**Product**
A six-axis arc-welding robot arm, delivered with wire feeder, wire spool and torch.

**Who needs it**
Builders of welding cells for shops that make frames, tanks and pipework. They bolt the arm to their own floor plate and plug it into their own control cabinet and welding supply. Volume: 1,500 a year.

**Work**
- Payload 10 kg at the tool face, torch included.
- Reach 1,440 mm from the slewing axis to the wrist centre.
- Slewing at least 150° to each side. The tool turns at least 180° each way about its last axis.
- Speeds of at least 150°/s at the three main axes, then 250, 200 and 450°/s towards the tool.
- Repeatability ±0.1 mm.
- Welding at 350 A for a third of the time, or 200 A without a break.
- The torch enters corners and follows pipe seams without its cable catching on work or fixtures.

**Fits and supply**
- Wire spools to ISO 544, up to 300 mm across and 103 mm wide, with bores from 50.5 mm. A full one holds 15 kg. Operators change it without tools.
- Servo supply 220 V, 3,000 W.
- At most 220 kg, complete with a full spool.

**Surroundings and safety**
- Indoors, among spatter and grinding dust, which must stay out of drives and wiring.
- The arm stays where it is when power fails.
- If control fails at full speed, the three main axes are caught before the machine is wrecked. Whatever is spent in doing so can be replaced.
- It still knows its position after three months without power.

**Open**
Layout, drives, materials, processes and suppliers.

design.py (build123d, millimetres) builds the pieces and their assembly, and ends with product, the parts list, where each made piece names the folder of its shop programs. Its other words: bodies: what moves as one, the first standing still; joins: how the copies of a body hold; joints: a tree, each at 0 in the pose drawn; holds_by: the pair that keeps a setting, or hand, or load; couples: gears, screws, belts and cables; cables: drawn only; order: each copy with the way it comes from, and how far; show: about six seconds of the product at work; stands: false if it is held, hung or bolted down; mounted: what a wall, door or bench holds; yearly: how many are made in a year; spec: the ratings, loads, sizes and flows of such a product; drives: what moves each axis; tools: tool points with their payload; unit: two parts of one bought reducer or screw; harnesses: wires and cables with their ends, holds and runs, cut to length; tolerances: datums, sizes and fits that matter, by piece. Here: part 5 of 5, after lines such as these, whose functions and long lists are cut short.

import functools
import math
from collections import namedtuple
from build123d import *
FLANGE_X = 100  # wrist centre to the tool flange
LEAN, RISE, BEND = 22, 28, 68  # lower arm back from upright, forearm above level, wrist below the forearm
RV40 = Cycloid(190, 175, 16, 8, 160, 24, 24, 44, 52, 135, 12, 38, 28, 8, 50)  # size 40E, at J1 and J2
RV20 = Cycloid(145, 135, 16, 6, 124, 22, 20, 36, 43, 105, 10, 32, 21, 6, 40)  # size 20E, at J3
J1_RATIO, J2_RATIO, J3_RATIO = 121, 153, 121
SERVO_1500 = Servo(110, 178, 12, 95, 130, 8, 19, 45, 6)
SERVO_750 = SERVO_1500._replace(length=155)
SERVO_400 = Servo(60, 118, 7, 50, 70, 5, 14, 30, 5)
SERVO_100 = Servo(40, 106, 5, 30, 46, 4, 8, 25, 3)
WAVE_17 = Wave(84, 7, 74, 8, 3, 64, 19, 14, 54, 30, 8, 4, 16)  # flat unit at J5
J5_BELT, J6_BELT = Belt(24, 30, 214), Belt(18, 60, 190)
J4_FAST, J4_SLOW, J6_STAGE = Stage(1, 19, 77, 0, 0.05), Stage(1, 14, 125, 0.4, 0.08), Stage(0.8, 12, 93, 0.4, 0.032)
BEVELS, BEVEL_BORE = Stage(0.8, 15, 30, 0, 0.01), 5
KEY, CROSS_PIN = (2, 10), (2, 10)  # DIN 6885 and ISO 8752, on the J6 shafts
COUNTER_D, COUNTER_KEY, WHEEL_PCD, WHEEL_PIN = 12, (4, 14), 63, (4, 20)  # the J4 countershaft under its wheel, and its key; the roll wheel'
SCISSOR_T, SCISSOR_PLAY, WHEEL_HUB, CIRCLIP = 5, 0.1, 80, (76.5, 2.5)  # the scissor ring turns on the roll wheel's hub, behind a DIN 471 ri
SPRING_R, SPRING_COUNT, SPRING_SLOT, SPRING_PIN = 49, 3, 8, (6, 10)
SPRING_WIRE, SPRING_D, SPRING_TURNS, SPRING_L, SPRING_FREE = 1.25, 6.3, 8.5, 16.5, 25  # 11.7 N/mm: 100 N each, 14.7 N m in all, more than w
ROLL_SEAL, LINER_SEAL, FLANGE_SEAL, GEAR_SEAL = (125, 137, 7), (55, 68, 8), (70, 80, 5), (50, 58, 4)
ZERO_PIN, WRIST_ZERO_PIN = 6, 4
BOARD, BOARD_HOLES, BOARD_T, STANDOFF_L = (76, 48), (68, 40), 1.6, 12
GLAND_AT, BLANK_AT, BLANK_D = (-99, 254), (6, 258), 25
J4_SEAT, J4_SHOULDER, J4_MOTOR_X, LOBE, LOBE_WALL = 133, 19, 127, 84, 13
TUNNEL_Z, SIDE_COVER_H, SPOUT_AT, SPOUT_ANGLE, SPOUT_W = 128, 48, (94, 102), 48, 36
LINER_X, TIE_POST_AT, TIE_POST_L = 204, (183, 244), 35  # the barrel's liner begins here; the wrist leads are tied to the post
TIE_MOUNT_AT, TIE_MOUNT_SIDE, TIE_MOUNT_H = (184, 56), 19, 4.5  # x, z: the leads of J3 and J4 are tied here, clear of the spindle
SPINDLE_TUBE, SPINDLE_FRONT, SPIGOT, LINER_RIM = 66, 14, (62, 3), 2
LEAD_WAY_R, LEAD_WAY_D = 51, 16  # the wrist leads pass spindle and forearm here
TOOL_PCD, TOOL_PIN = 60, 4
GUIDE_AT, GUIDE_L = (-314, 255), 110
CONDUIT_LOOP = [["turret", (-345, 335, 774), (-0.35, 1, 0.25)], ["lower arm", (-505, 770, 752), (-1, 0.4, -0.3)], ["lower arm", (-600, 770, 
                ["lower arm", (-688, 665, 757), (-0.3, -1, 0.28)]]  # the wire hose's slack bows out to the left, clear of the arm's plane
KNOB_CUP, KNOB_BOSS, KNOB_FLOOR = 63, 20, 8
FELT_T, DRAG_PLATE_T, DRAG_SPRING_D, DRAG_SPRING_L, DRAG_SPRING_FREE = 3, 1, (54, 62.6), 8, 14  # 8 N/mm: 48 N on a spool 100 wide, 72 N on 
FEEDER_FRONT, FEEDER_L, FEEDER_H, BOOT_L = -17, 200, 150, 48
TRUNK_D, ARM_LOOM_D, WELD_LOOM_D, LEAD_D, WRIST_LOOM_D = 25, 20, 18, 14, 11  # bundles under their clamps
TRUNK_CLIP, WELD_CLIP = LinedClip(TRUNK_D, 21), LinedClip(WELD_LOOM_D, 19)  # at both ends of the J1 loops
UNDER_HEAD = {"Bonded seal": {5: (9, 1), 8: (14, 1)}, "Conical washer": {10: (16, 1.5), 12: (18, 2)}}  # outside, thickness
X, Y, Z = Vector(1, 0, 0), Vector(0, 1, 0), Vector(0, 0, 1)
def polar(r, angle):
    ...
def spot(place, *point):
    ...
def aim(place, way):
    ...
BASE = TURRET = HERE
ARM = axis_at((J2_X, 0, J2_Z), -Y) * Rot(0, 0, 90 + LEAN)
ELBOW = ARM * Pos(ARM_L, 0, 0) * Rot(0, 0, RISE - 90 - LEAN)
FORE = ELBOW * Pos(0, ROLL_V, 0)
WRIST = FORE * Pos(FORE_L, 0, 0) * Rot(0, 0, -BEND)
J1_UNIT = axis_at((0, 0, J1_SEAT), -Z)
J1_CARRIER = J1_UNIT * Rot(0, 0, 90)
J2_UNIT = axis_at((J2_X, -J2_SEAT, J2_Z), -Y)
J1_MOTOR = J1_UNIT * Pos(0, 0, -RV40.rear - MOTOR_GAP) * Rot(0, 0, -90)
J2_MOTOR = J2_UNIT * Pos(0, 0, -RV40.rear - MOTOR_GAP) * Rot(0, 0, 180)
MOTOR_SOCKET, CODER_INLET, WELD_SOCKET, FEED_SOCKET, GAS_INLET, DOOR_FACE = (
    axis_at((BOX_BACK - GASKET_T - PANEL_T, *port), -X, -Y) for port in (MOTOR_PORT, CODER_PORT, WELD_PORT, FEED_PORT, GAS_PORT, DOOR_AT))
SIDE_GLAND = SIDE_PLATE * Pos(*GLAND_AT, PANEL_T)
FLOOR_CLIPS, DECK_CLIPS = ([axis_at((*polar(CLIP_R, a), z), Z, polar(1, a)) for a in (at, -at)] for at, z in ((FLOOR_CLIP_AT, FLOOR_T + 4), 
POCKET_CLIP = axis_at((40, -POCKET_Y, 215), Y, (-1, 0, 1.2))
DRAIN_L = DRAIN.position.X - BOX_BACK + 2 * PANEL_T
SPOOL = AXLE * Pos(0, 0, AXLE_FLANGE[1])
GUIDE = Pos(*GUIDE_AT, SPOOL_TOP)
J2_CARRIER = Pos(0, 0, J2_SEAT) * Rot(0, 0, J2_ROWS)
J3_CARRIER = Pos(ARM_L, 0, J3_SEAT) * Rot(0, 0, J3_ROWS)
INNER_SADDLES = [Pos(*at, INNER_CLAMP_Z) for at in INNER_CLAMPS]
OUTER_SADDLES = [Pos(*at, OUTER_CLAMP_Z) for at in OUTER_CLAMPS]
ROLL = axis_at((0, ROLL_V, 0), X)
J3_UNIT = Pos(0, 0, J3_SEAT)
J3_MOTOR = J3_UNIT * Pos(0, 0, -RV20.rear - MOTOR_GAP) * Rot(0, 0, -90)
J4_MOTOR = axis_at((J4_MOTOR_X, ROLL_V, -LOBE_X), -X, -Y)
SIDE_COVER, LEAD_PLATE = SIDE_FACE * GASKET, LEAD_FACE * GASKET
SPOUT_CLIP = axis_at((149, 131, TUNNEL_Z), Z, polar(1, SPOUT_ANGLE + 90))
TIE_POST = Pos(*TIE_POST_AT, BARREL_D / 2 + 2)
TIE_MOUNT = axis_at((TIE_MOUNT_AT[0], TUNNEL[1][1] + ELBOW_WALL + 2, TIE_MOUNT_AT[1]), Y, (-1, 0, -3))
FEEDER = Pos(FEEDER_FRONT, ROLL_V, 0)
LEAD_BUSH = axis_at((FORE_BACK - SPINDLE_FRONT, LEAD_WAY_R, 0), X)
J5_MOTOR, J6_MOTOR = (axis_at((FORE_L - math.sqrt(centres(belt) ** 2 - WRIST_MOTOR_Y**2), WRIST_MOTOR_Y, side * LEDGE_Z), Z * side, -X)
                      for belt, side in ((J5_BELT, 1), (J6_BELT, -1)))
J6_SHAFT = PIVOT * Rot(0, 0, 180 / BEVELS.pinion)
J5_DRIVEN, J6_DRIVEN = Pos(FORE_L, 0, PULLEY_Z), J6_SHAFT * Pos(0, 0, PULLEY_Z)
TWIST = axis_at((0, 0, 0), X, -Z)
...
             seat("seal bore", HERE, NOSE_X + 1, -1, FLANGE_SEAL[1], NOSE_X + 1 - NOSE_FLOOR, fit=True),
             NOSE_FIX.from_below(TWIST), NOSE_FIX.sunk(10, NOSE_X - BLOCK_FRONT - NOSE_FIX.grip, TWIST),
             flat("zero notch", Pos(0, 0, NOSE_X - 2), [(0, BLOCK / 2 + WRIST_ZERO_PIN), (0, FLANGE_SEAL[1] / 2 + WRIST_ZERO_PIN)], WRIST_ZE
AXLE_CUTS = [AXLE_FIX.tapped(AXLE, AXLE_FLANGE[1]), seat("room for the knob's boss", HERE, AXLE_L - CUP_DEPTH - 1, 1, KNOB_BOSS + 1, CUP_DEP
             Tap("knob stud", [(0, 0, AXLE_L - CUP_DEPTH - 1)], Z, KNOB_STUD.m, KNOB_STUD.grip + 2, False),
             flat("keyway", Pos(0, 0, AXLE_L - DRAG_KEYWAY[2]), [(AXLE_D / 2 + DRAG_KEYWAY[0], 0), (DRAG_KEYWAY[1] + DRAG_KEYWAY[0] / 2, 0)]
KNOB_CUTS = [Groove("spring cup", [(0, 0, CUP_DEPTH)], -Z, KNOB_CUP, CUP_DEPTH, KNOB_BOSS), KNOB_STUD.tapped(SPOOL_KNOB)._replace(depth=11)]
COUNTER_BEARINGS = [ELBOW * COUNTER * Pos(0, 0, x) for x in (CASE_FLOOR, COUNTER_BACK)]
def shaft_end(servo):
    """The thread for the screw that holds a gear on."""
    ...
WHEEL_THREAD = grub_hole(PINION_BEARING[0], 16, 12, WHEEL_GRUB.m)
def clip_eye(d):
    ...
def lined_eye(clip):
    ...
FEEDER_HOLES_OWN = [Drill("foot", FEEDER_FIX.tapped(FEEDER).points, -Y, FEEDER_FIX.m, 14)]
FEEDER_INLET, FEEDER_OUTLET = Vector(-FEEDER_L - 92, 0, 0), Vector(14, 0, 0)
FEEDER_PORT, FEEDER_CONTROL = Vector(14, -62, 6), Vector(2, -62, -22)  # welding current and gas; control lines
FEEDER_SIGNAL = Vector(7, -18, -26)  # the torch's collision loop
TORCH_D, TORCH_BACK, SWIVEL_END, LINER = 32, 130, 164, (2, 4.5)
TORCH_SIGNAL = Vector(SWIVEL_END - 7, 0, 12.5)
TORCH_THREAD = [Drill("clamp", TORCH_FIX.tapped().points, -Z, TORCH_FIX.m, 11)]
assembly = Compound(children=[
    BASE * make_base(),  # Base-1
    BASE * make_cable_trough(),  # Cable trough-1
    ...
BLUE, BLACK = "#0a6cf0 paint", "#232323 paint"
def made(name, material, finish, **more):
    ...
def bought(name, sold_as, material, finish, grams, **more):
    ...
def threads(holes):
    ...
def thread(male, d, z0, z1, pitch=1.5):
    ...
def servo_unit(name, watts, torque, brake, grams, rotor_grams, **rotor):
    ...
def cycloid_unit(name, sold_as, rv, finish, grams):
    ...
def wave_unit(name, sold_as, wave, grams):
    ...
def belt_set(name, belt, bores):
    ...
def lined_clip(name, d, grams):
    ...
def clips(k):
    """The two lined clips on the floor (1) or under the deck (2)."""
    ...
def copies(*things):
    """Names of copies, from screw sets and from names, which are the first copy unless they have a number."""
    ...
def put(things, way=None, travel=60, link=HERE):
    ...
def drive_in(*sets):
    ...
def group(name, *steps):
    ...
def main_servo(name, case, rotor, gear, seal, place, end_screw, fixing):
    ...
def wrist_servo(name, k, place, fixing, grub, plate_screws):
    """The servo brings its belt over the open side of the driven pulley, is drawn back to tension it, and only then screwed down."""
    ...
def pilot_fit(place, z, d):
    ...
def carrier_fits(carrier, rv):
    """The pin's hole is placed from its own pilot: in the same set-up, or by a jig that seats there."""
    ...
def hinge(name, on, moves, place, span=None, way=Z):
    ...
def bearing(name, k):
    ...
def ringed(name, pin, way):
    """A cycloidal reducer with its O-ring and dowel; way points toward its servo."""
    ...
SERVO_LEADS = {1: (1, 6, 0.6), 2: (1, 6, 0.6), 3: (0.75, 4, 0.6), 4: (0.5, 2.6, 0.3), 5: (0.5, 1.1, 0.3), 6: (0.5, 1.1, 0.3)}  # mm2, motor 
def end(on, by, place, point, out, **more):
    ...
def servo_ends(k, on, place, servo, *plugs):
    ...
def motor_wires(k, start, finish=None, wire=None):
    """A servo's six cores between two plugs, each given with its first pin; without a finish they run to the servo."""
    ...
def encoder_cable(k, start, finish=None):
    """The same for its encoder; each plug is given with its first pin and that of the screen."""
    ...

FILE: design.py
def wrist_plugs(side, other):
    """The wrist's harness parts from the arm's under the elbow's side cover."""
    return {name: {"by": by, "body": "elbow", "mates": f"{other}.{name}", "at": spot(ELBOW, 186, 206, z), "out": aim(ELBOW, Y * side), "row": aim(ELBOW, X), "fitted_in_place": side < 0}
            for name, by, z in (("wrist motors", "Mini-Fit 2x7", 134), ("wrist encoders", "Micro-Fit 2x7", 150))}


def earth_end(screw, out):
    place = screw.link * Pos(screw.points[0])
    return {**end(f"Earth lock washer-{EARTHS.index(screw) + 1}", "ring M4", place, (0, 0, 0), Vector(out).normalized()), "row": aim(place, Z), "after": screw.copies[0]}


def hold(by, place, point, along, closed_by=None):
    return {**({"by": by} if by else {}), "at": spot(place, point), "along": aim(place, Vector(along).normalized()), **({"after": closed_by.copies[0]} if closed_by else {})}


def via(link, *points):
    return [spot(link, p) for p in points]


def run(cover, *way):
    return {"via": list(way), "cover": cover}


def slewing_loop(side, length, bend):
    """Forward along the trough, up in a U that stands bend degrees from the front, and back under the deck."""
    way = ((91, 28), (61, 28), (31, 29), (8, 47), (0, 85), (8, 123), (31, 141), (56, 142), (81, 142))
    return run("braid", "floor", length, *((*polar(134, side * (bend + angle)), z) for angle, z in way), "deck")


LARGE_PLUGS, EARTH_CHAIN = ("M17 7", "M12 4", "M12 8"), ["motors.PE", "base earth.1", "turret earth.1", "arm earth.1", "elbow earth.1"]
FEEDER_LEADS = [("FEED+", "red", 3.5), ("FEED-", "blue", 3.5), ("24V", "brown", 0.5), ("0V", "black", 0.1), ("GAS", "yellow", 0.4), ("SPEED", "white", 0.02), ("CRASH", "grey", 0.02)]
HARNESSES = [
    {"name": "Servo harness", "after": "Forearm-1",
     "ends": {"motors": end("Inlet housing-1", "heavy-duty 42", MOTOR_SOCKET, (0, 0, -10), -Z, drawn="Pin insert-1", amps=10, keyed="coding pins"),
              "encoders": end("Socket housing-1", "heavy-duty 42", CODER_INLET, (0, 0, -10), -Z, drawn="Socket insert-1", amps=10, keyed="coding pins"),
              "cells": {"board": "Backup board-1", "ref": "J1"},
              "base earth": earth_end(BASE_EARTH, Y), "turret earth": earth_end(TURRET_EARTH, -X), "arm earth": earth_end(ARM_EARTH, X), "elbow earth": earth_end(ELBOW_EARTH, polar(1, SPOUT_ANGLE)),
              **servo_ends(1, "Main servo-1", J1_MOTOR, SERVO_1500, *LARGE_PLUGS), **servo_ends(2, "Main servo-2", J2_MOTOR, SERVO_1500, *LARGE_PLUGS),
              **servo_ends(3, "Elbow servo-1", ELBOW * J3_MOTOR, SERVO_750, *LARGE_PLUGS), **servo_ends(4, "Roll servo-1", ELBOW * J4_MOTOR, SERVO_400, "M12 power 6", "M12 8"),
              **wrist_plugs(-1, "Wrist harness")},
     "holds": {"box": hold(None, BASE, (-168, 45, 55), (1, 0.2, -0.4)),
               "floor": hold("Trunk clip lining-1", FLOOR_CLIPS[0], lined_eye(TRUNK_CLIP), -Y, FLOOR_CLIP_FIX), "deck": hold("Trunk clip lining-2", DECK_CLIPS[0], lined_eye(TRUNK_CLIP), Y, DECK_CLIP_FIX),
               "turret": hold(None, TURRET, (-118, 5, 195), (0.1, -0.7, 0.7)), "servos": hold(None, TURRET, (-78, 85, 250), (0.3, 1, 0)),
               "pocket": hold("Pocket clip-1", POCKET_CLIP, clip_eye(ARM_LOOM_D), Y, POCKET_CLIP_FIX),
               **{name: hold(f"Inner saddle clamp-{k + 1}", ARM * INNER_SADDLES[k], Z * ARM_LOOM_D / 2, X, INNER_FIX) for k, name in enumerate(("shoulder", "arm"))},
               "spout": hold("Spout clip-1", ELBOW * SPOUT_CLIP, clip_eye(ARM_LOOM_D), -Y, SPOUT_CLIP_FIX),
               "wall": {"tie": "Tie mount-1", **hold(None, ELBOW * TIE_MOUNT, Z * (TIE_MOUNT_H + 7.4), X)},
               "gland": hold("Lead gland-1", ELBOW * LEAD_PLATE, Z * 9, Z), "elbow": hold(None, ELBOW, (30, -110, -188), (-0.3, -1, 0)),
               "roll": hold(None, ELBOW, (133, 70, -102), (0.6, 0, -0.8))},

     "runs": [["motors", 105, "box"], ["encoders", 100, "box"], ["cells", 160, "box"], ["box", 95, "base earth"], run("braid", "box", 91, "floor"), slewing_loop(1, 595, 21),
              run("braid", "deck", 135, "turret"), run("sleeve", "turret", 200, (-100, -32, 235), (-86, 10, 268), "servos"), ["servos", 135, (-66, 120, 205), "turret earth"],
              run("sleeve", "servos", 145, (-36, 148, 252), "J1 motor"), run("sleeve", "servos", 150, (-38, 132, 270), "J1 brake"), ["servos", 170, (-40, 122, 275), "J1 encoder"],
              run("sleeve", "servos", 305, (-35, 136, 266), (8, 150, 325), (20, 148, 405), "J2 motor"), run("sleeve", "servos", 330, (-33, 132, 260), (15, 148, 318), (32, 166, 402), "J2 brake"),
              ["servos", 345, (-35, 128, 255), (22, 145, 310), (45, 185, 400), "J2 encoder"],
              run("sleeve", "turret", 308, (-112, -80, 215), (-75, -160, 205), (-25, -200, 205), "pocket"),
              run("sleeve", "pocket", 425, (75, -200, 270), (131, -165, 318), (154, -138, 395), (147, -118, 480), "shoulder"), run("sleeve", "shoulder", 358, "arm"),
              ["shoulder", 85, *via(ARM, (176, 44, 108)), "arm earth"],
              run("sleeve", "arm", 341, *via(ARM, (560, 12, 125), (640, -18, 148)), "spout"),
              ["spout", 95, "elbow earth"], ["spout", 76, "wrist motors"], ["spout", 80, "wrist encoders"],
              run("sleeve", "spout", 150, *via(ELBOW, (176, 166, 132), (196, 148, 100)), "wall"), run("sleeve", "wall", 160, *via(ELBOW, (166, 118, 16), (134, 84, -4)), "gland"),
              run("sleeve", "gland", 262, *via(ELBOW, (110, 50, -122), (66, -20, -172)), "elbow"),
              run("sleeve", "elbow", 180, *via(ELBOW, (6, -178, -145)), "J3 motor"), run("sleeve", "elbow", 175, *via(ELBOW, (-4, -162, -160)), "J3 brake"),
              ["elbow", 185, *via(ELBOW, (-14, -145, -176)), "J3 encoder"],
              run("sleeve", "gland", 54, "roll"), run("sleeve", "roll", 72, "J4 motor"), ["roll", 140, *via(ELBOW, (200, 62, -118)), "J4 encoder"]],
     "wires": [*([net, f"cells.{2 * k - 1 + n}", f"encoders.{6 * k - 1 + n}", f"AWG26 {colour}", 0.001] for k in SERVO_LEADS for n, (net, colour) in enumerate(((f"BAT{k}", "red"), ("GND", "black")))),
               *(["PE", a, b, "1.5 mm2 flex green-yellow"] for a, b in zip(EARTH_CHAIN, EARTH_CHAIN[1:])), ["PE", "elbow earth.1", "wrist motors.13", "1 mm2 flex green-yellow"],
               *(wire for k in SERVO_LEADS for wire in motor_wires(k, ("motors", 6 * k - 5), ("wrist motors", 6 * k - 29) if k > 4 else None))],
     "cables": [encoder_cable(k, ("encoders", 6 * k - 5, 36 + k), ("wrist encoders", 6 * k - 29, 8 + k) if k > 4 else None) for k in SERVO_LEADS]},
    {"name": "Wrist harness", "after": "Forearm-1",
     "ends": {**wrist_plugs(1, "Servo harness"), "forearm earth": earth_end(FORE_EARTH, (-1, -0.6, 0)),
              **servo_ends(5, "Wrist servo-1", FORE * J5_MOTOR, SERVO_100, "Mini-Fit 2x3", "Micro-Fit 2x4"),
              **servo_ends(6, "Wrist servo-2", FORE * J6_MOTOR, SERVO_100, "Mini-Fit 2x3", "Micro-Fit 2x4")},
     "holds": {"post": {"tie": "Tie post-1", **hold(None, ELBOW * TIE_POST, (9.6, 0, 18), -Z)}, "spindle": hold("Lead bush-1", FORE * LEAD_BUSH, Z * SPINDLE_FRONT / 2, Z)},
     "runs": [["wrist motors", 62, "post"], ["wrist encoders", 78, "post"],
              run("braid", "post", 985, *via(FORE, (192, 47, 40), *((191 + a / 31, *polar(48, -a)) for a in range(0, 1021, 60))), "spindle"),  # three loose turns round the spindle
              *(["spindle", 122, *via(FORE, (282, LEAD_WAY_R + 1, 2)), f"J5 {use}"] for use in ("motor", "encoder")),
              *(["spindle", 175, *via(FORE, (282, LEAD_WAY_R + 1, -2), (340, y, -46)), f"J6 {use}"] for use, y in (("motor", 72), ("encoder", 56))),
              ["spindle", 135, *via(FORE, (282, LEAD_WAY_R + 1, 2), (295, 62, 50)), "forearm earth"]],
     "wires": [*(wire for k in (5, 6) for wire in motor_wires(k, ("wrist motors", 6 * k - 29), wire="0.25 mm2 flex PTFE")),
               ["PE", "wrist motors.13", "forearm earth.1", "1 mm2 flex PTFE green-yellow"]],
     "cables": [encoder_cable(k, ("wrist encoders", 6 * k - 29, 8 + k)) for k in (5, 6)]},
    {"name": "Welding loom", "after": "Feeder case-1",
     "ends": {"current in": end("Welding socket-1", "screw", WELD_SOCKET, Z * -22, -Z, amps=400, mm2=70), "gas in": end("Gas inlet-1", "fitting", GAS_INLET, Z * -14, -Z),
              "control in": end("Feeder socket-1", "solder", FEED_SOCKET, Z * -12, -Z, pitch=2.2),
              "current out": end("Feeder case-1", "screw", ELBOW * FEEDER, FEEDER_PORT, X, amps=400, mm2=70), "gas out": end("Feeder case-1", "fitting", ELBOW * FEEDER, FEEDER_PORT + Z * 11, X),
              "control out": end("Feeder case-1", "M17 7", ELBOW * FEEDER, FEEDER_CONTROL, X, fitted_in_place=True)},
     "holds": {"box": hold(None, BASE, (-166, -58, 54), (1, 0.1, -0.7)),
               "floor": hold("Welding cable clip lining-1", FLOOR_CLIPS[1], lined_eye(WELD_CLIP), Y, FLOOR_CLIP_FIX),
               "deck": hold("Welding cable clip lining-2", DECK_CLIPS[1], lined_eye(WELD_CLIP), -Y, DECK_CLIP_FIX),
               "turret": hold(None, TURRET, (-140, -22, 192), (-0.2, 0.3, 1)), "gland": hold("Welding cable gland-1", SIDE_GLAND, Z * 6, Z),
               **{name: hold(f"Outer saddle clamp-{k + 1}", ARM * OUTER_SADDLES[k], Z * WELD_LOOM_D / 2, X, OUTER_FIX) for k, name in enumerate(("shoulder", "arm"))},
               "feeder": hold(None, ELBOW, (42, 115, 72), (0, 0.4, -1))},
     "runs": [["current in", 135, (-226, -38, 66), (-214, -62, 84), "box"], ["gas in", 135, (-222, -82, 52), (-205, -72, 80), "box"], ["control in", 150, (-222, -85, 110), "box"],  # long enough to connect with the panel off
              run("braid", "box", 89, "floor"), slewing_loop(-1, 620, 14),
              run("braid", "deck", 128, "turret"), run("sleeve", "turret", 285, (-142, -50, 250), (-108, -135, 258), "gland"),
              run("sleeve", "gland", 580, (-60, -292, 266), (20, -268, 295), (110, -205, 360), (138, -178, 460), (118, -166, 545), "shoulder"), run("sleeve", "shoulder", 203, "arm"),
              run("sleeve", "arm", 390, *via(ARM, (520, 35, 165), (640, 15, 160)), "feeder"),
              ["feeder", 98, "current out"], ["feeder", 85, "gas out"], run("sleeve", "feeder", 135, "control out")],
     "wires": [*[["WELD", "current in.1", "current out.1", "16 mm2 flex silicone black", 67]] * 3,  # crimped into one lug at each end
               *([net, f"control in.{n + 1}", f"control out.{n + 1}", f"0.5 mm2 flex PTFE {colour}", amps] for n, (net, colour, amps) in enumerate(FEEDER_LEADS))],
     "cables": [{"kind": "PTFE hose 6x4", "d": 6, "from": "gas in", "to": "gas out"}]},
    # The torch's torsion cable: six copper ropes and the collision switch's two cores round a PTFE gas tube, in which lies a steel spiral liner that is
    # drawn out for changing. Its power pin unscrews from the feeder, and the torch's swivel lets J4 and J6 turn without twisting it.
    # The two cores leave the sleeve at each end for plugs of their own; the feeder passes them on to 24V and CRASH of its control socket.
    {"name": "Torch line", "after": "Torch cable plug-1",
     "ends": {"feeder": end("Torch cable plug-1", "screw", ELBOW * FEEDER, FEEDER_OUTLET + X * BOOT_L, X, amps=400, mm2=70),
              "torch": end("Torch swivel-1", "screw", WRIST, X * TORCH_BACK, -X, amps=400, mm2=70),
              "feeder signal": end("Feeder case-1", "M8 3", ELBOW * FEEDER, FEEDER_SIGNAL, X), "torch signal": end("Torch swivel-1", "M5 3", WRIST, TORCH_SIGNAL, -X)},
     "holds": {"back": hold(None, FORE, (72, 0, 0), X), "front": hold(None, WRIST, (105, 0, 0), X)},
     "runs": [run("sleeve", "feeder", 25, "back"), run("sleeve", "front", 23, "torch"), run("sleeve", "feeder signal", 68, "back"), run("sleeve", "front", 33, "torch signal"),
              run("sleeve", "back", 664, *via(FORE, (150, -8, 0), (300, -4, 0), (400, 12, 0), (480, 30, 0), (550, 38, 0), (610, 14, 0), (646, -42, 0)), "front")],  # its slack
     "wires": [*[["WELD", "feeder.1", "torch.1", "10 mm2 flex silicone black", 33]] * 6,  # crimped into one ferrule at each end
               ["24V", "feeder signal.1", "torch signal.1", "AWG26 flex PTFE brown", 0.02], ["CRASH", "feeder signal.3", "torch signal.3", "AWG26 flex PTFE grey", 0.02]],
     "cables": [{"kind": "PTFE hose 7x5, with a replaceable steel spiral liner of bore 2", "d": 7, "from": "feeder", "to": "torch"}]}]

FEEDER_UNIT = "MIG feeder unit for robots, with 24 V geared motor, encoder, gas valve and an M8 collision socket wired through to its control socket"
TORCH_UNIT = "air-cooled robot MIG torch 350 A with steel neck liner, rotating power connection, and a normally closed collision switch on slip rings and an M5 socket"
MOTOR_INLET = "heavy-duty bulkhead inlet 10 B, male, 42 crimp pins and leading PE"
CHEEK_BEARING = "thin section bearing 30 x 42 x 7, radial, sealed both sides, 2.9 kN"
SEALED_BEARING = "ball bearing 608-2RS, 8 x 22 x 7, contact seals on both sides, 3.4 kN"
ROLL_ROLLERS = "crossed roller bearing 70 x 100 x 13, split outer ring, sealed both sides, 27.7 kN"
BEVEL_PAIR = f"straight bevel gear, hardened, lapped as a pair, module {BEVELS.module}, 2 to 1"
SCISSOR_PINS, SCISSOR_SPRINGS = ([f"Scissor {name}-{k + 1}" for k in range(SPRING_COUNT)] for name in ("pin", "spring"))

product = {
    "name": "Six-axis arc-welding robot arm",
    "yearly": 1500,
    "pieces": {
        **made("Base", "ductile iron", BLUE), **made("Turret", "ductile iron", BLUE), **made("Lower arm", "ductile iron", BLUE),
        **made("Elbow housing", "aluminium A356", BLUE), **made("Gear cover", "aluminium A356", BLUE), **made("Elbow side cover", "aluminium A356", BLUE),
        **made("Forearm", "aluminium A356", BLUE), **made("Right forearm cover", "aluminium A356", BLUE), **made("Left forearm cover", "aluminium A356", BLUE),
        **made("Wrist housing", "aluminium A356", BLUE), **made("Bearing housing", "aluminium 6061-T6", BLUE),
        **made("Connector panel", "mild steel S235", "zinc steel"), **made("Battery door", "mild steel S235", BLACK), **made("Turret lid", "mild steel S235", BLACK),
        **made("Turret side plate", "mild steel S235", BLACK), **made("Lead plate", "mild steel S235", BLACK), **made("Bearing retainer", "structural steel S355", "bright steel"),
        **{name: entry for gear in ("Motor pinion", "Counter wheel", "Countershaft", "Roll wheel", "Scissor ring") for name, entry in made(gear, "alloy steel 42CrMo4", "bright steel").items()},
        **made("Motor plate", "mild steel S235", "zinc steel"), **made("Spool bracket", "structural steel S355", BLACK), **made("Feeder bracket", "structural steel S355", BLACK),
        **made("Roll spindle", "aluminium 7075-T6", "aluminium"), **made("Guide sleeve", "acetal (POM)", "black plastic"), **made("Wrist pivot", "alloy steel 42CrMo4", "bright steel"),
        **made("Wrist input shaft", "alloy steel 42CrMo4", "bright steel"), **made("Pinion shaft", "alloy steel 42CrMo4", "bright steel"),
        **made("Ring gear", "alloy steel 42CrMo4", "bright steel"), **made("Tool flange", "alloy steel 42CrMo4", "blackened steel"),
        **made("Spool axle", "aluminium 6061-T6", "aluminium"), **made("Spool knob", "aluminium 6061-T6", BLACK), **made("Spool guard", "PC", "clear"),
        **made("Stop pin", "mild steel S235", BLUE), **made("Slewing buffer", "TPU", "black plastic"), **made("Arm buffer", "TPU", "#0a6cf0 plastic"), **made("Cable trough", "HDPE", "black plastic"),
        **made("Deck glide", "acetal (POM)", "black plastic"), **made("Spindle liner", "acetal (POM)", "black plastic"), **made("Barrel liner", "acetal (POM)", "black plastic"),
        **made("Pinion cartridge", "alloy steel 42CrMo4", "bright steel"), **made("Pivot shim", "mild steel S235", "bright steel"),
        **made("Drag plate", "mild steel S235", "zinc steel"), **made("Backup board", "FR4", "green"), **made("Spout grommet", "rubber NBR", "black rubber"),
        **{name: entry for under in ("Panel", "Door", "Side cover", "Lead plate", "Forearm") for name, entry in made(f"{under} gasket", "rubber NBR", "black rubber").items()},
        **servo_unit("Main servo", 1500, 4.8, 8, 5100, 1400, threads=threads(shaft_end(SERVO_1500))), **servo_unit("Elbow servo", 750, 2.4, 4, 3900, 1100, threads=threads(shaft_end(SERVO_750))),
        **servo_unit("Roll servo", 400, 1.27, 1.6, 1250, 300, threads=threads(shaft_end(SERVO_400))), **servo_unit("Wrist servo", 100, 0.32, 0.35, 600, 100),
        **cycloid_unit("Slewing reducer", f"cycloidal reducer RV-40E, {J1_RATIO} to 1, with paired angular contact main bearings for a moment of 1666 N m", RV40, "grey steel", (3900, 5200)),
        **cycloid_unit("Shoulder reducer", f"cycloidal reducer RV-40E, {J2_RATIO} to 1, with paired angular contact main bearings for a moment of 1666 N m", RV40, BLUE, (3900, 5200)),
        **cycloid_unit("Elbow reducer", f"cycloidal reducer RV-20E, {J3_RATIO} to 1, with paired angular contact main bearings for a moment of 882 N m", RV20, "bright steel", (1900, 2600)),
        **bought("Roll bearing inner ring", ROLL_ROLLERS, "bearing steel", "ground steel", 150), **bought("Roll bearing outer ring", ROLL_ROLLERS, "bearing steel", "ground steel", 200),
        **{f"Countershaft bearing {side} ring": {"bought": "BEARING 6000"} for side in ("inner", "outer")},
        "Cover dowel": {"bought": "ISO2338 4x10"}, "Scissor pin": {"bought": "ISO2338 {}x{}".format(*SPRING_PIN)},
        **bought("Countershaft key", "parallel key DIN 6885 A {0} x {0} x {1}".format(*COUNTER_KEY), "steel C45", "bright steel", 1.7),
        **bought("Wheel pin", "slotted pin ISO 8752 {} x {}".format(*WHEEL_PIN), "spring steel", "blackened steel", 1.2),
        **bought("Scissor spring", f"compression spring DIN 2098, {SPRING_WIRE} x {SPRING_D}, free length {SPRING_FREE}, 11.7 N/mm", "spring steel", "bright steel", 2),
        **bought("Circlip", f"retaining ring DIN 471, {WHEEL_HUB} x {CIRCLIP[1]}", "spring steel", "blackened steel", 27),
        **wave_unit("Bend reducer", "strain wave reducer, flat unit 17, 80 to 1, 22 N m, with crossed roller bearing", WAVE_17, (420, 220, 50)),
        **belt_set("Bend", J5_BELT, [SERVO_100.shaft] * 2), **belt_set("Twist", J6_BELT, [SERVO_100.shaft] * 2),
        **bought("Bevel pinion", f"{BEVEL_PAIR}, {BEVELS.pinion} teeth, cross drilled", "hardened steel", "bright steel", 7),
        **bought("Bevel wheel", f"{BEVEL_PAIR}, {BEVELS.wheel} teeth, with keyway", "hardened steel", "bright steel", 20, threads=threads(WHEEL_THREAD)),
        **{f"Pinion bearing {side} ring": {"bought": "BEARING 698"} for side in ("inner", "outer")},
        **bought("Input bearing inner ring", SEALED_BEARING, "bearing steel", "ground steel", 4), **bought("Input bearing outer ring", SEALED_BEARING, "bearing steel", "ground steel", 8),
        "Dowel pin": {"bought": "ISO2338 4x10"},
        **bought("Cover diamond pin", f"diamond locating pin {TOOL_PIN}, shank m6, head f6", "hardened steel", "ground steel", 0.7),
        **bought("Carrier dowel", f"diamond locating pin {RV40.pin}, shank m6, head f6", "hardened steel", "ground steel", 5.5),
        **bought("Elbow carrier dowel", f"diamond locating pin {RV20.pin}, shank m6, head f6", "hardened steel", "ground steel", 2.3),
        **bought("Parallel key", "parallel key DIN 6885 A {0} x {0} x {1}".format(*KEY), "steel C45", "bright steel", 0.3),
        **bought("Cross pin", "slotted pin ISO 8752 {} x {}".format(*CROSS_PIN), "spring steel", "blackened steel", 0.15),
        **bought("Pivot bearing inner ring", CHEEK_BEARING, "bearing steel", "ground steel", 10.2), **bought("Pivot bearing balls", CHEEK_BEARING, "steel balls in a brass cage", "brass", 2.8),
        **bought("Pivot bearing outer ring", CHEEK_BEARING, "bearing steel", "ground steel", 12),
        **bought("Flange bearing inner ring", "crossed roller bearing 60 x 90 x 13, split outer ring, 24.3 kN", "bearing steel", "ground steel", 127),
        **bought("Flange bearing outer ring", "crossed roller bearing 60 x 90 x 13, split outer ring, 24.3 kN", "bearing steel", "ground steel", 173),
        **{name: entry for name, size in (("Roll seal", ROLL_SEAL), ("Liner seal", LINER_SEAL), ("Gear seal", GEAR_SEAL), ("Flange seal", FLANGE_SEAL))
           for entry in bought(name, "rotary shaft seal {} x {} x {}, NBR".format(*size), "rubber NBR", "black rubber", size[0] // 6).values()},
        **bought("Servo O-ring", f"O-ring {SERVO_1500.pilot - 4} x 2 NBR", "rubber NBR", "black rubber", 1), **bought("Sealing cap", "bore sealing cap 40, NBR on steel", "rubber NBR", "black rubber", 9),
        **bought("Bearing shim", "housing shim 80 x 90, 0.1 to 0.4 thick in steps of 0.025", "steel", "bright steel", 2),
        **bought("Spacer sleeve", "spacer sleeve 8 x 11 x 22", "steel", "bright steel", 7.5), **bought("Shim ring", "shim ring 8 x 10.5 x 1", "steel", "bright steel", 0.3),
        **bought("Socket housing", "heavy-duty bulkhead socket 10 B, 42 contacts", "aluminium", "#4a4a44 paint", 150),
        **bought("Socket insert", "heavy-duty bulkhead socket 10 B, 42 contacts", "PC", "light grey plastic", 80),
        **bought("Inlet housing", MOTOR_INLET, "aluminium", "#4a4a44 paint", 150), **bought("Pin insert", MOTOR_INLET, "PC", "light grey plastic", 75),
        **bought("Welding socket", "welding panel socket 50-70, 400 A", "brass", "#b5481c plastic", 160, threads=thread(True, 30, 0, -12)),
        **bought("Feeder socket", "circular panel socket, 7 contacts", "brass", "nickel", 35, threads=thread(True, 20, 0, -12)),
        **bought("Gas inlet", "bulkhead push-in fitting for 6 mm hose", "brass", "brass", 28, threads=thread(True, 14, 0, -14)),
        **{name: entry for d in (12, 14, 20, 25, 30, 32) for name, entry in bought(f"Lock nut M{d}", f"lock nut M{d} x 1.5", "brass", "nickel", d // 2, threads=thread(False, d, 0, 4)).items()},
        **bought("Welding cable gland", "cable gland M32, for 11 to 21", "PA6", "black plastic", 28, threads=thread(True, 32, 0, -9)),
        **bought("Lead gland", "cable gland M25, for 9 to 17", "PA6", "black plastic", 18, threads=thread(True, 25, 0, -9)),
        **bought("Lead bush", f"cable grommet {WRIST_LOOM_D} x 16 x 29", "rubber NBR", "black rubber", 4), **bought("Blanking plug", f"blanking plug for a {BLANK_D} hole", "rubber NBR", "black rubber", 2),
        **bought("Slewing seal", "V-ring VL-325, NBR, for seats of 310 to 335", "rubber NBR", "black rubber", 40), **bought("Zero hole plug", f"blanking plug for a {WRIST_ZERO_PIN} hole", "rubber NBR", "black rubber", 0.2),
        **bought("Tie mount", f"cable tie mount {TIE_MOUNT_SIDE} x {TIE_MOUNT_SIDE}, for bonding with epoxy", "PA6", "black plastic", 1),
        **bought("Tie post", f"hexagon standoff M4 x {TIE_POST_L}, male end", "brass", "nickel", 12, threads=thread(True, 4, 0, -8, 0.7)),
        **bought("Drain pipe", f"grease extension pipe M8, male and female, {DRAIN_L:g} long, with thread sealant", "steel", "zinc steel", 150,
                 threads=thread(True, 8, 0, -10, 1.25) + thread(False, 8, DRAIN_L, DRAIN_L - 12, 1.25)),
        **bought("Earth lock washer", "serrated lock washer DIN 6798 A 4.3, under a ring lug", "spring steel", "zinc steel", 0.1),
        **{name: entry for m in UNDER_HEAD["Bonded seal"] for name, entry in bought(f"Bonded seal M{m}", f"bonded seal for M{m}, steel ring with NBR lip", "steel", "zinc steel", m / 10).items()},
        **{name: entry for m in UNDER_HEAD["Conical washer"] for name, entry in bought(f"Conical washer M{m}", f"hardened conical lock washer for cap screws M{m}", "hardened steel", "blackened steel", m / 6).items()},
        **bought("Guard bush", "flanged compression limiter for M6, 10 x 3", "steel", "zinc steel", 2.4),
        **bought("Standoff", f"hexagon standoff M3 x {STANDOFF_L}", "brass", "nickel", 2, threads=thread(False, 3, 0, STANDOFF_L, 0.5)),
        **lined_clip("Trunk clip", TRUNK_D, (15.5, 3.4)), **lined_clip("Welding cable clip", WELD_LOOM_D, (13, 2.5)),
        **bought("Spout clip", f"P-clip DIN 3016, {ARM_LOOM_D}", "steel", "zinc steel", 18), **bought("Pocket clip", f"P-clip DIN 3016, {ARM_LOOM_D}, band 9", "steel", "zinc steel", 11),
        **bought("Inner saddle clamp", f"saddle clamp DIN 1597, {ARM_LOOM_D}", "steel", "zinc steel", 20),
        **bought("Outer saddle clamp", f"saddle clamp DIN 1597, {WELD_LOOM_D}", "steel", "zinc steel", 17),
        **bought("Wire spool", "15 kg of 1.2 mm steel welding wire on an insulating plastic spool", "steel", "#262626 plastic", 15600),
        **bought("Drag washer", "felt washer 50.5 x 63 x 3", "felt", "grey felt", 1),
        **bought("Drag spring", f"crest-to-crest wave spring for a {KNOB_CUP} bore, free length {DRAG_SPRING_FREE}, 8 N/mm", "spring steel", "blackened steel", 9),
        **bought("Hose guide", "wire conduit end fitting M12", "PA6", "#262626 plastic", 50, threads=thread(True, 12, 0, -20)),
        **bought("Feeder case", FEEDER_UNIT, "PA6-GF30", "#262626 plastic", 1300, threads=[*threads(FEEDER_HOLES_OWN), {"male": True, "d": 24, "pitch": 1.5, "from": FEEDER_OUTLET, "to": [1, 0, 0]}]),
        **bought("Feeder lid", FEEDER_UNIT, "ABS", "#c41e32 plastic", 200),
        **bought("Feeder window", FEEDER_UNIT, "PC", "#303030 plastic", 35), **bought("Feeder latch", FEEDER_UNIT, "zinc", "chrome", 25), **bought("Feeder drive", FEEDER_UNIT, "steel", "grey steel", 2900),
        **bought("Feeder nipple", FEEDER_UNIT, "brass", "copper", 70),
        **bought("Torch mount", "insulated torch mount for a hollow wrist", "aluminium", "#1c1c1c paint", 380, threads=threads(TORCH_THREAD)),
        **bought("Torch body", TORCH_UNIT, "brass", "#1c1c1c plastic", 530), **bought("Torch coupling nut", TORCH_UNIT, "brass", "brass", 50),
        **bought("Torch collision sleeve", TORCH_UNIT, "brass", "brass", 210), **bought("Torch neck", TORCH_UNIT, "brass", "brass", 290),
        **bought("Torch swivel", TORCH_UNIT, "brass", "#1c1c1c plastic", 170), **bought("Torch liner", TORCH_UNIT, "spring steel", "bright steel", 30),
        **bought("Torch cable plug", "power pin of the torch's cable, with union nut M24 and boot", "brass", "#1c1c1c plastic", 110, threads=thread(False, 24, -10, 0)),
        **bought("Gas nozzle", TORCH_UNIT, "copper", "copper", 80), **bought("Contact tip", TORCH_UNIT, "copper", "copper", 50),

        **{s.piece: {"bought": f"ISO{dict(Cap=4762, Button=7380, Set=4026)[s.kind]} M{s.m}x{s.length} {s.grade}".strip()} for s in SCREW_SETS}},
    "bodies": {
        "base": ["Base-1"],
        "turret": copies("Turret", "Slewing reducer case", "Shoulder reducer case", "Slewing reducer O-ring", "Shoulder reducer O-ring", "Main servo", "Main servo-2", "Servo O-ring", "Servo O-ring-2",
                         "Turret lid", "Turret side plate", "Welding cable gland", "Lock nut M32", "Blanking plug", "Deck glide", "Earth lock washer-3", *clips(2), "Pocket clip", "Slewing buffer",
                         "Spool bracket", "Spool guard", "Guard bush", "Guard bush-2", "Guard bush-3", "Spool axle", "Drag washer", "Drag plate", "Drag spring", "Spool knob", "Hose guide", "Lock nut M12",
                         J1_CASE, J2_CASE, J1_FIX, J2_FIX, J1_PLUG, J2_FILLER, DECK_CLIP_FIX, POCKET_CLIP_FIX, LID_FIX, SIDE_FIX, SPOOL_FIX, AXLE_FIX, KNOB_STUD, J1_STOP, GLIDE_FIX, TURRET_EARTH),
        "spool": copies("Wire spool"),
        "J1 rotor": copies("Main servo rotor", "Slewing reducer input gear", J1_END),
        "J2 rotor": copies("Main servo rotor-2", "Shoulder reducer input gear", J2_END),
        "lower arm": copies("Lower arm", "Shoulder reducer carrier", "Elbow reducer carrier", "Shoulder reducer output O-ring", "Elbow reducer output O-ring",
                            "Carrier dowel-2", "Elbow carrier dowel", "Earth lock washer-4", "Arm buffer", "Arm buffer-2", "Inner saddle clamp", "Inner saddle clamp-2",
                            "Outer saddle clamp", "Outer saddle clamp-2", J2_OUT, J3_OUT, J2_PLUG, J3_PLUG, ARM_STOPS, INNER_FIX, OUTER_FIX, ARM_EARTH),
        "elbow": copies("Elbow housing", "Elbow reducer case", "Elbow reducer O-ring", "Elbow servo", "Servo O-ring-3", "Gear cover", "Elbow side cover", "Guide sleeve", "Lead plate", "Lead gland",
                        "Side cover gasket", "Spout grommet", "Lead plate gasket",
                        "Lock nut M25", "Spout clip", "Earth lock washer-2", "Roll servo", "Roll seal", "Feeder bracket",
                        "Roll bearing outer ring", "Bearing retainer", "Countershaft bearing outer ring", "Countershaft bearing outer ring-2", "Cover dowel", "Cover diamond pin", "Liner seal",
                        "Feeder case", "Feeder lid", "Feeder window", "Feeder latch", "Feeder drive", "Feeder nipple", "Torch cable plug", "Barrel liner", "Tie post", "Tie mount",
                        J3_CASE, J3_FIX, J3_FILLER, J4_CASE, J4_FIX, J4_PLUGS, GEAR_COVER_FIX, SLEEVE_FIX, SIDE_COVER_FIX, LEAD_FIX, SPOUT_CLIP_FIX, ELBOW_EARTH, BRACKET_FIX, FEEDER_FIX),
        "J3 rotor": copies("Elbow servo rotor", "Elbow reducer input gear", J3_END),
        "J4 rotor": copies("Roll servo rotor", "Motor pinion", J4_END),
        "J4 input": copies("Countershaft", "Counter wheel", "Countershaft key", "Countershaft bearing inner ring", "Countershaft bearing inner ring-2"),
        "forearm": copies("Forearm", "Roll spindle", "Spindle liner", "Lead bush", "Earth lock washer-5", "Pivot shim",
                          "Roll bearing inner ring", "Roll wheel", "Wheel pin", "Scissor ring", *SCISSOR_PINS, *SCISSOR_SPRINGS, "Circlip",
                          "Right forearm cover", "Left forearm cover", "Forearm gasket", "Forearm gasket-2", "Zero hole plug", "Wrist servo", "Wrist servo-2", "Motor plate", "Motor plate-2",
                          "Bend belt", "Twist belt", "Bend reducer case", "Wrist pivot", "Pivot bearing inner ring", "Pivot bearing balls", "Input bearing outer ring", "Input bearing outer ring-2",
                          J4_OUT, FORE_FIX, J5_FIX, J6_FIX, J5_PLATE, J6_PLATE, J5_CASE, PIVOT_FIX, RIGHT_COVER_FIX, LEFT_COVER_FIX, FORE_EARTH),
        "J5 rotor": copies("Wrist servo rotor", "Bend motor pulley", J5_GRUB),
        "J5 input": copies("Bend reducer wave generator", "Bend pulley", J5_HUB),
        "J6 rotor": copies("Wrist servo rotor-2", "Twist motor pulley", J6_GRUB),
        "J6 input": copies("Wrist input shaft", "Bevel pinion", "Twist pulley", "Shim ring", "Shim ring-2", "Parallel key", "Cross pin", "Input bearing inner ring", "Input bearing inner ring-2", J6_HUB),
        "wrist": copies("Wrist housing", "Bend reducer output", "Pivot bearing outer ring", "Pinion bearing outer ring", "Pinion bearing outer ring-2", "Pinion cartridge", "Sealing cap", "Gear seal",
                        "Flange bearing outer ring", "Bearing housing", "Bearing shim", "Flange seal", J5_OUT, NOSE_FIX, CARTRIDGE_GRUBS, WRIST_PLUGS,
                        "Torch swivel"),  # the standing half of the torch's rotating connection; only its cable holds it, so it gives way to J4 as well
        "J6 pinion": copies("Pinion shaft", "Bevel wheel", "Pinion bearing inner ring", "Pinion bearing inner ring-2", "Spacer sleeve", "Shim ring-3", "Parallel key-2", WHEEL_GRUB),
        "flange": copies("Tool flange", "Ring gear", "Flange bearing inner ring", "Dowel pin", "Torch mount", "Torch body", "Torch coupling nut", "Torch collision sleeve", "Torch neck",
                         "Torch liner", "Gas nozzle", "Contact tip", FLANGE_FIX, TOOL_FIX, TORCH_FIX)},
    # Seals, cap, bush, pins and the input bearings' inner rings are drawn at nominal size: they grip by their own oversize, m6 and j5
    "joins": [copies(a, b) + [how] for a, b, how in (
        ("Stop pin", "Base", "press"), ("Slewing seal", "Base", "press"), ("Zero hole plug", "Forearm", "press"),
        ("Lead bush", "Roll spindle", "press"), ("Roll seal", "Elbow housing", "press"), ("Gear seal", "Wrist housing", "press"), ("Flange seal", "Bearing housing", "press"), ("Sealing cap", "Wrist housing", "press"),
        ("Pivot bearing inner ring", "Wrist pivot", "press"), ("Dowel pin", "Tool flange", "press"), ("Torch body", "Torch mount", "clamp"),
        ("Spindle liner", "Roll spindle", "press"), ("Blanking plug", "Turret side plate", "press"), ("Cross pin", "Wrist input shaft", "press"), ("Cross pin", "Bevel pinion", "press"),
        ("Carrier dowel", "Slewing reducer carrier", "press"), ("Carrier dowel-2", "Shoulder reducer carrier", "press"), ("Elbow carrier dowel", "Elbow reducer carrier", "press"),
        *((name, seat_of, "press") for k in (1, 2) for name, seat_of in zip(bearing("Input", k), ("Wrist input shaft", "Wrist pivot"))),
        *((f"Pinion bearing inner ring-{k}", "Pinion shaft", "press") for k in (1, 2)),
        ("Liner seal", "Gear cover", "press"), ("Wheel pin", "Roll wheel", "press"), ("Wheel pin", "Roll spindle", "press"), ("Countershaft bearing inner ring", "Countershaft", "press"),
        *((pin, "Scissor ring", "press") for pin in SCISSOR_PINS), ("Cover dowel", "Elbow housing", "press"), ("Cover diamond pin", "Elbow housing", "press"), ("Circlip", "Roll wheel", "snap"),
        ("Tie mount", "Elbow housing", "glue"), ("Counter wheel", "Countershaft", "glue"), ("Countershaft bearing inner ring-2", "Countershaft", "glue"),
        ("Pivot bearing outer ring", "Wrist housing", "glue"), *((f"Pinion bearing outer ring-{k}", "Pinion cartridge", "glue") for k in (1, 2)))],  # they slide in, with retaining compound
    "joints": [
        hinge("J1", "base", "turret", J1_UNIT, [-167, 167], -Z),
        hinge("J2", "turret", "lower arm", J2_UNIT, [-155 - LEAN, 90 - LEAN]),
        hinge("J3", "lower arm", "elbow", ELBOW * J3_UNIT, [-80 - (RISE - LEAN), 150 - (RISE - LEAN)]),
        hinge("J4", "elbow", "forearm", ELBOW * ROLL * Pos(0, 0, J4_SEAT), [-190, 190]),
        hinge("J5", "forearm", "wrist", WRIST, [BEND - 130, BEND + 105]),
        hinge("J6", "wrist", "flange", WRIST * TWIST * Pos(0, 0, BEARING_END), [-210, 210]),
        hinge("J1 rotor", "turret", "J1 rotor", J1_MOTOR, way=-Z), hinge("J2 rotor", "turret", "J2 rotor", J2_MOTOR), hinge("J3 rotor", "elbow", "J3 rotor", ELBOW * J3_MOTOR),
        hinge("J4 input", "elbow", "J4 input", COUNTER_BEARINGS[0]), hinge("J4 rotor", "elbow", "J4 rotor", ELBOW * J4_MOTOR, way=-Z),
        hinge("J5 input", "forearm", "J5 input", FORE * J5_DRIVEN), hinge("J5 rotor", "forearm", "J5 rotor", FORE * J5_MOTOR),
        hinge("J6 pinion", "wrist", "J6 pinion", WRIST * PINION), hinge("J6 rotor", "forearm", "J6 rotor", FORE * J6_MOTOR),
        hinge("J6 input", "wrist", "J6 input", FORE * J6_DRIVEN),  # its bearings sit in the forearm's pivot, on the bend axis; its turn is counted from the wrist
        {**hinge("spool", "turret", "spool", SPOOL), "holds_by": copies("Drag washer", "Wire spool")}],
    "couples": [
        {"follows": "J1 rotor", "drive": "J1", "ratio": -J1_RATIO, "between": copies("Slewing reducer input gear", "Slewing reducer carrier"), "unit": True},
        {"follows": "J2 rotor", "drive": "J2", "ratio": J2_RATIO, "between": copies("Shoulder reducer input gear", "Shoulder reducer carrier"), "unit": True},
        {"follows": "J3 rotor", "drive": "J3", "ratio": -J3_RATIO, "between": copies("Elbow reducer input gear", "Elbow reducer carrier"), "unit": True},
        {"follows": "J4 input", "drive": "J4", "ratio": -J4_SLOW.wheel / J4_SLOW.pinion, "between": copies("Countershaft", "Roll wheel")},
        {"follows": "J4 rotor", "drive": "J4 input", "ratio": -J4_FAST.wheel / J4_FAST.pinion, "between": copies("Motor pinion", "Counter wheel")},
        {"follows": "J5 input", "drive": "J5", "ratio": -80, "between": copies("Bend reducer wave generator", "Bend reducer output"), "unit": True},
        {"follows": "J5 rotor", "drive": "J5 input", "between": copies("Bend motor pulley", "Bend pulley"), "belt": "Bend belt-1"},
        {"follows": "J6 pinion", "drive": "J6", "ratio": -J6_STAGE.wheel / J6_STAGE.pinion, "between": copies("Pinion shaft", "Ring gear")},
        {"follows": "J6 input", "drive": "J6 pinion", "ratio": -BEVELS.wheel / BEVELS.pinion, "between": copies("Bevel pinion", "Bevel wheel")},
        {"follows": "J6 rotor", "drive": "J6 input", "between": copies("Twist motor pulley", "Twist pulley"), "belt": "Twist belt-1"}],
    "drives": [  # J1 to J3 at their reducers' catalogue ratings; with the whole payload at full reach J2 works above rated, at half its peak
        {"joint": "J1", "by": copies("Main servo", "Main servo rotor"), "rated": 412, "peak": 1029, "speed": 170, "brake": True},
        {"joint": "J2", "by": copies("Main servo-2", "Main servo rotor-2"), "rated": 412, "peak": 1029, "speed": 170, "brake": True},
        {"joint": "J3", "by": copies("Elbow servo", "Elbow servo rotor"), "rated": 167, "peak": 412, "speed": 170, "brake": True},
        {"joint": "J4", "by": copies("Roll servo", "Roll servo rotor"), "rated": 36, "peak": 100, "speed": 300, "brake": True},
        {"joint": "J5", "by": copies("Wrist servo", "Wrist servo rotor"), "rated": 22, "peak": 43, "speed": 220, "brake": True},
        {"joint": "J6", "by": copies("Wrist servo-2", "Wrist servo rotor-2"), "rated": 11, "peak": 22, "speed": 500, "brake": True, "with": "J5"}],
    "tools": [{"on": "Tool flange-1", "at": spot(WRIST, FLANGE_X, 0, 0), "payload_kg": 10}],  # the torch and its mount, 1.8 kg, are part of this load
    "cables": [  # The lined hose that leads the welding wire from the spool to the feeder. It is 1,750 long and hangs free; its two ends stand 1,520 apart at most.
        {"d": 8, "finish": "black rubber", "through": [["turret", spot(GUIDE, 0, 0, GUIDE_L), Z], *CONDUIT_LOOP, ["elbow", spot(ELBOW * FEEDER, FEEDER_INLET), aim(ELBOW, X)]]}],
    "harnesses": HARNESSES,
    "order": [
        put("Base"), put("Stop pin", Z, 100), put("Slewing seal", Z, 30), put("Cable trough", Z, 160), *drive_in(TROUGH_FIX), put("Slewing reducer output O-ring", Z, 130),
        group("turret", put("Turret"), put("Deck glide", -Z, 80), put("Slewing buffer", X, 30), *drive_in(GLIDE_FIX, J1_STOP),
              ringed("Slewing reducer", "Carrier dowel", Z), put("@Slewing reducer", -Z), *drive_in(J1_CASE)),
        put("@turret", Z, 140), *drive_in(J1_OUT, J1_PLUG),
        *main_servo("J1 servo", "Main servo", "Main servo rotor", "Slewing reducer input gear", "Servo O-ring", J1_MOTOR, J1_END, J1_FIX),
        ringed("Shoulder reducer", "Carrier dowel-2", Y), put("@Shoulder reducer", -Y, 240), *drive_in(J2_CASE, J2_FILLER),
        *main_servo("J2 servo", "Main servo-2", "Main servo rotor-2", "Shoulder reducer input gear", "Servo O-ring-2", J2_MOTOR, J2_END, J2_FIX),
        group("lower arm", put("Lower arm"), put(["Arm buffer", "Arm buffer-2", "Shoulder reducer output O-ring", "Elbow reducer output O-ring"], Y, 60), *drive_in(ARM_STOPS)),
        put("@lower arm", -Y, 200), *drive_in(J2_OUT, J2_PLUG),
        group("elbow", put("Elbow housing"),
              ringed("Elbow reducer", "Elbow carrier dowel", Y), put("@Elbow reducer", -Y, 130), *drive_in(J3_CASE, J3_FILLER),
              *main_servo("J3 servo", "Elbow servo", "Elbow servo rotor", "Elbow reducer input gear", "Servo O-ring-3", ELBOW * J3_MOTOR, J3_END, J3_FIX),
              put(["Roll bearing outer ring", "Roll bearing inner ring"], -X, 70, ELBOW), put("Bearing retainer", -X, 60, ELBOW), *drive_in(J4_CASE),
              put("Barrel liner", X, 60, ELBOW), put("Tie post", Z, 70, ELBOW), {"put": ["Tie mount-1"], "path": [aim(ELBOW, Y * 20), aim(ELBOW, Z * 100)]},
              group("spindle", put("Roll spindle"), put("Spindle liner", X, 210, ELBOW), put("Lead bush", -X, 32, ELBOW)), put("@spindle", X, 210, ELBOW), put("Roll seal", X, 20, ELBOW),
              group("countershaft", put("Countershaft"), put(bearing("Countershaft", 1), X, 20, ELBOW)), put("@countershaft", -X, 50, ELBOW),
              group("roll wheel", put("Roll wheel"), put(SCISSOR_SPRINGS, X, 40, ELBOW), group("scissor ring", put("Scissor ring"), put(SCISSOR_PINS, -X, 15, ELBOW)),
                    put("@scissor ring", X, 40, ELBOW), put("Circlip", X, 30, ELBOW)),
              put("@roll wheel", -X, 90, ELBOW), put("Wheel pin", -X, 30, ELBOW), *drive_in(J4_OUT),
              put("Countershaft key", -Z, 10, ELBOW), put("Counter wheel", -X, 40, ELBOW), put(bearing("Countershaft", 2), -X, 20, ELBOW),
              group("J4 servo", put(["Roll servo", "Roll servo rotor"]), put("Motor pinion", -X, 30, ELBOW), *drive_in(J4_END)), put("@J4 servo", X, 180, ELBOW), *drive_in(J4_FIX),
              put(["Cover dowel", "Cover diamond pin"], -X, 15, ELBOW), group("gear cover", put("Gear cover"), put("Liner seal", X, 30, ELBOW)), put("@gear cover", -X, 40, ELBOW),
              *drive_in(GEAR_COVER_FIX, J4_PLUGS), put("Guide sleeve", -X, 20, ELBOW), *drive_in(SLEEVE_FIX), put("Side cover gasket", Z, 20, ELBOW)),
        put("@elbow", Y, 120), *drive_in(J3_OUT, J3_PLUG),
        put("Forearm", X, 30, FORE), *drive_in(FORE_FIX),
        put("Wrist housing", X, 140, WRIST), put(["Bend reducer case", "Bend reducer output", "Bend reducer wave generator"], Z, 60, FORE), *drive_in(J5_CASE, J5_OUT),
        put("Sealing cap", -Z, 80, WRIST), {"put": ["Bevel wheel-1"], "path": [aim(WRIST, X * -9), aim(WRIST, Z * -70)]},
        group("pinion", put("Pinion shaft"), put(bearing("Pinion", 2), -X, 55, WRIST), put("Spacer sleeve", -X, 50, WRIST), put("Pinion cartridge", -X, 55, WRIST),
              put(bearing("Pinion", 1), -X, 30, WRIST), put("Shim ring-3", -X, 20, WRIST), put("Parallel key-2", Z, 10, WRIST)),
        put("@pinion", X, 80, WRIST), put([CARTRIDGE_GRUBS], Y, 40, WRIST), *drive_in(WHEEL_GRUB, WRIST_PLUGS),
        put("Gear seal", X, 30, WRIST), put("Ring gear", X, 30, WRIST), put(["Flange bearing inner ring", "Flange bearing outer ring"], X, 30, WRIST),
        put("Bearing shim", X, 30, WRIST), put("Bearing housing", X, 30, WRIST), *drive_in(NOSE_FIX), put("Flange seal", X, 20, WRIST),
        group("tool flange", put("Tool flange"), put("Dowel pin", X, 20, WRIST)), put("@tool flange", X, 20, WRIST), *drive_in(FLANGE_FIX),
        group("pivot", put("Wrist pivot"), put(bearing("Input", 1), Z, 20, FORE), put("Shim ring-2", -Z, 20, FORE), put(bearing("Input", 2), -Z, 20, FORE),
              put(["Pivot bearing inner ring", "Pivot bearing balls", "Pivot bearing outer ring"], Z, 20, FORE),
              group("input shaft", put("Wrist input shaft"), put("Bevel pinion", Z, 20, FORE), put("Cross pin", X, 15, FORE * J6_SHAFT)),
              put("@input shaft", Z, 50, FORE), put("Pivot shim", Z, 30, FORE), put("Shim ring", -Z, 30, FORE), put("Parallel key", -X, 10, FORE * J6_SHAFT)),
        put("@pivot", -Z, 50, FORE), *drive_in(PIVOT_FIX), put("Twist pulley", -Z, 30, FORE), put("Bend pulley", Z, 30, FORE), *drive_in(J6_HUB, J5_HUB),
        *wrist_servo("Bend", 1, J5_MOTOR, J5_FIX, J5_GRUB, J5_PLATE), *wrist_servo("Twist", 2, J6_MOTOR, J6_FIX, J6_GRUB, J6_PLATE),
        put("Feeder bracket", -X, 40, ELBOW), *drive_in(BRACKET_FIX),
        put(["Feeder case", "Feeder lid", "Feeder window", "Feeder latch", "Feeder drive", "Feeder nipple"], Y, 200, ELBOW), *drive_in(FEEDER_FIX),
        put([*clips(1), "Earth lock washer", "Earth lock washer-3"], Z, 320), put([FLOOR_CLIP_FIX, BASE_EARTH, TURRET_EARTH], Z, 320),  # through the deck, once the looms lie there
        put(clips(2), Z, 180), put([DECK_CLIP_FIX], Z, 180), put("Drain pipe", -X, 220),
        put(["Inner saddle clamp", "Inner saddle clamp-2", "Outer saddle clamp", "Outer saddle clamp-2", "Spout clip", *(f"Earth lock washer-{k}" for k in (2, 4, 5))], -Y, 70),
        *drive_in(INNER_FIX, OUTER_FIX, SPOUT_CLIP_FIX, ARM_EARTH, ELBOW_EARTH, FORE_EARTH),
        group("lead plate", put("Lead plate"), put("Lead gland", Y, 20), put(["Lock nut M25", "Lead plate gasket"], -Y, 20)), put("@lead plate", Y, 140), *drive_in(LEAD_FIX),
        group("side plate", put("Turret side plate"), put(["Welding cable gland", "Blanking plug"], -Y, 20), put(["Lock nut M32", "Pocket clip"], Y, 20), *drive_in(POCKET_CLIP_FIX)),
        put("@side plate", -Y, 50), *drive_in(SIDE_FIX),
        group("panel", put("Connector panel"), put(["Inlet housing", "Pin insert"], -X, 30), put(["Socket housing", "Socket insert"], -X, 30), *drive_in(SOCKET_FIX),
              put(["Welding socket", "Feeder socket", "Gas inlet"], -X, 40), put(["Lock nut M30", "Lock nut M20", "Lock nut M14", "Panel gasket"], X, 30)),
        put("@panel", -X, 40), *drive_in(PANEL_FIX, J1_DRAIN),
        group("battery door", put("Battery door"), put("Door gasket", X, 20), put([f"Standoff-{k}" for k in (1, 2, 3, 4)], X, 20), *drive_in(STANDOFF_FIX), put("Backup board", X, 20), *drive_in(BOARD_FIX)),
        put("@battery door", -X, 70), *drive_in(DOOR_FIX),
        put("Turret lid", Z, 20), *drive_in(LID_FIX), put("Spout grommet", -Y, 50), put("Elbow side cover", -Y, 60), *drive_in(SIDE_COVER_FIX),
        put("Zero hole plug", Y, 40), put("Forearm gasket", -Y, 30), put("Forearm gasket-2", Y, 30),
        put("Right forearm cover", -Y, 30), put("Left forearm cover", Y, 30), *drive_in(RIGHT_COVER_FIX, LEFT_COVER_FIX),
        group("spool holder", put("Spool bracket"), put([f"Guard bush-{k}" for k in (1, 2, 3)], Y, 20), put("Spool guard", Y, 110), put("Spool axle", Y, 110), *drive_in(AXLE_FIX), put("Hose guide", Z, 40), put("Lock nut M12", -Z, 30)),
        put("@spool holder", Y, 60), *drive_in(SPOOL_FIX), put("Wire spool", Y, 110), put("Drag washer", Y, 20), put("Drag plate", Y, 20), put("Drag spring", Y, 20),
        group("knob", put("Spool knob"), *drive_in(KNOB_STUD)), put("@knob", Y, 30),
        put("Torch mount", X, 30, WRIST), *drive_in(TOOL_FIX),
        put(["Torch body", "Torch swivel", "Torch coupling nut", "Torch collision sleeve", "Torch neck", "Torch liner", "Gas nozzle", "Contact tip"], X, 120, WRIST), *drive_in(TORCH_FIX),
        {"put": ["Torch cable plug-1"], "path": [aim(ELBOW, X * 330), aim(ELBOW, Y * -130)]}],
    "show": [
        {"move": {"J1": -35, "J2": -42, "J3": -12, "J5": 25}, "seconds": 1.3},
        {"move": {"J1": 0, "J2": -32, "J3": -24, "J4": 20, "J5": 30, "J6": -30}, "seconds": 1.2, "steady": True},
        {"move": {"J1": 35, "J2": -42, "J3": -12, "J4": 35, "J5": 25, "J6": -110}, "seconds": 1.2, "steady": True},
        {"move": {"J4": -35, "J6": 110}, "seconds": 1.4},
        {"move": {"J1": 0, "J2": 0, "J3": 0, "J4": 0, "J5": 0, "J6": 0}, "seconds": 1.3}],
    "tolerances": {name: {"features": fits} for name, fits in {  # each pilot is gauged, and the cutter's size corrected
        "Base": carrier_fits(J1_CARRIER, RV40), "Turret": [pilot_fit(unit, -12, RV40.pilot) for unit in (J1_UNIT, J2_UNIT)],
        "Lower arm": carrier_fits(J2_CARRIER, RV40) + carrier_fits(J3_CARRIER, RV20),
        "Elbow housing": [pilot_fit(J3_UNIT, -12, RV20.pilot)]}.items()},
    "stands": False,
    "mounted": ["Base-1"],
    "spec": {"grams": 170000 + 28000, "volts": 220, "watts": 3000}}  # the bare arm, and an estimate for feeder, full spool, torch and brackets
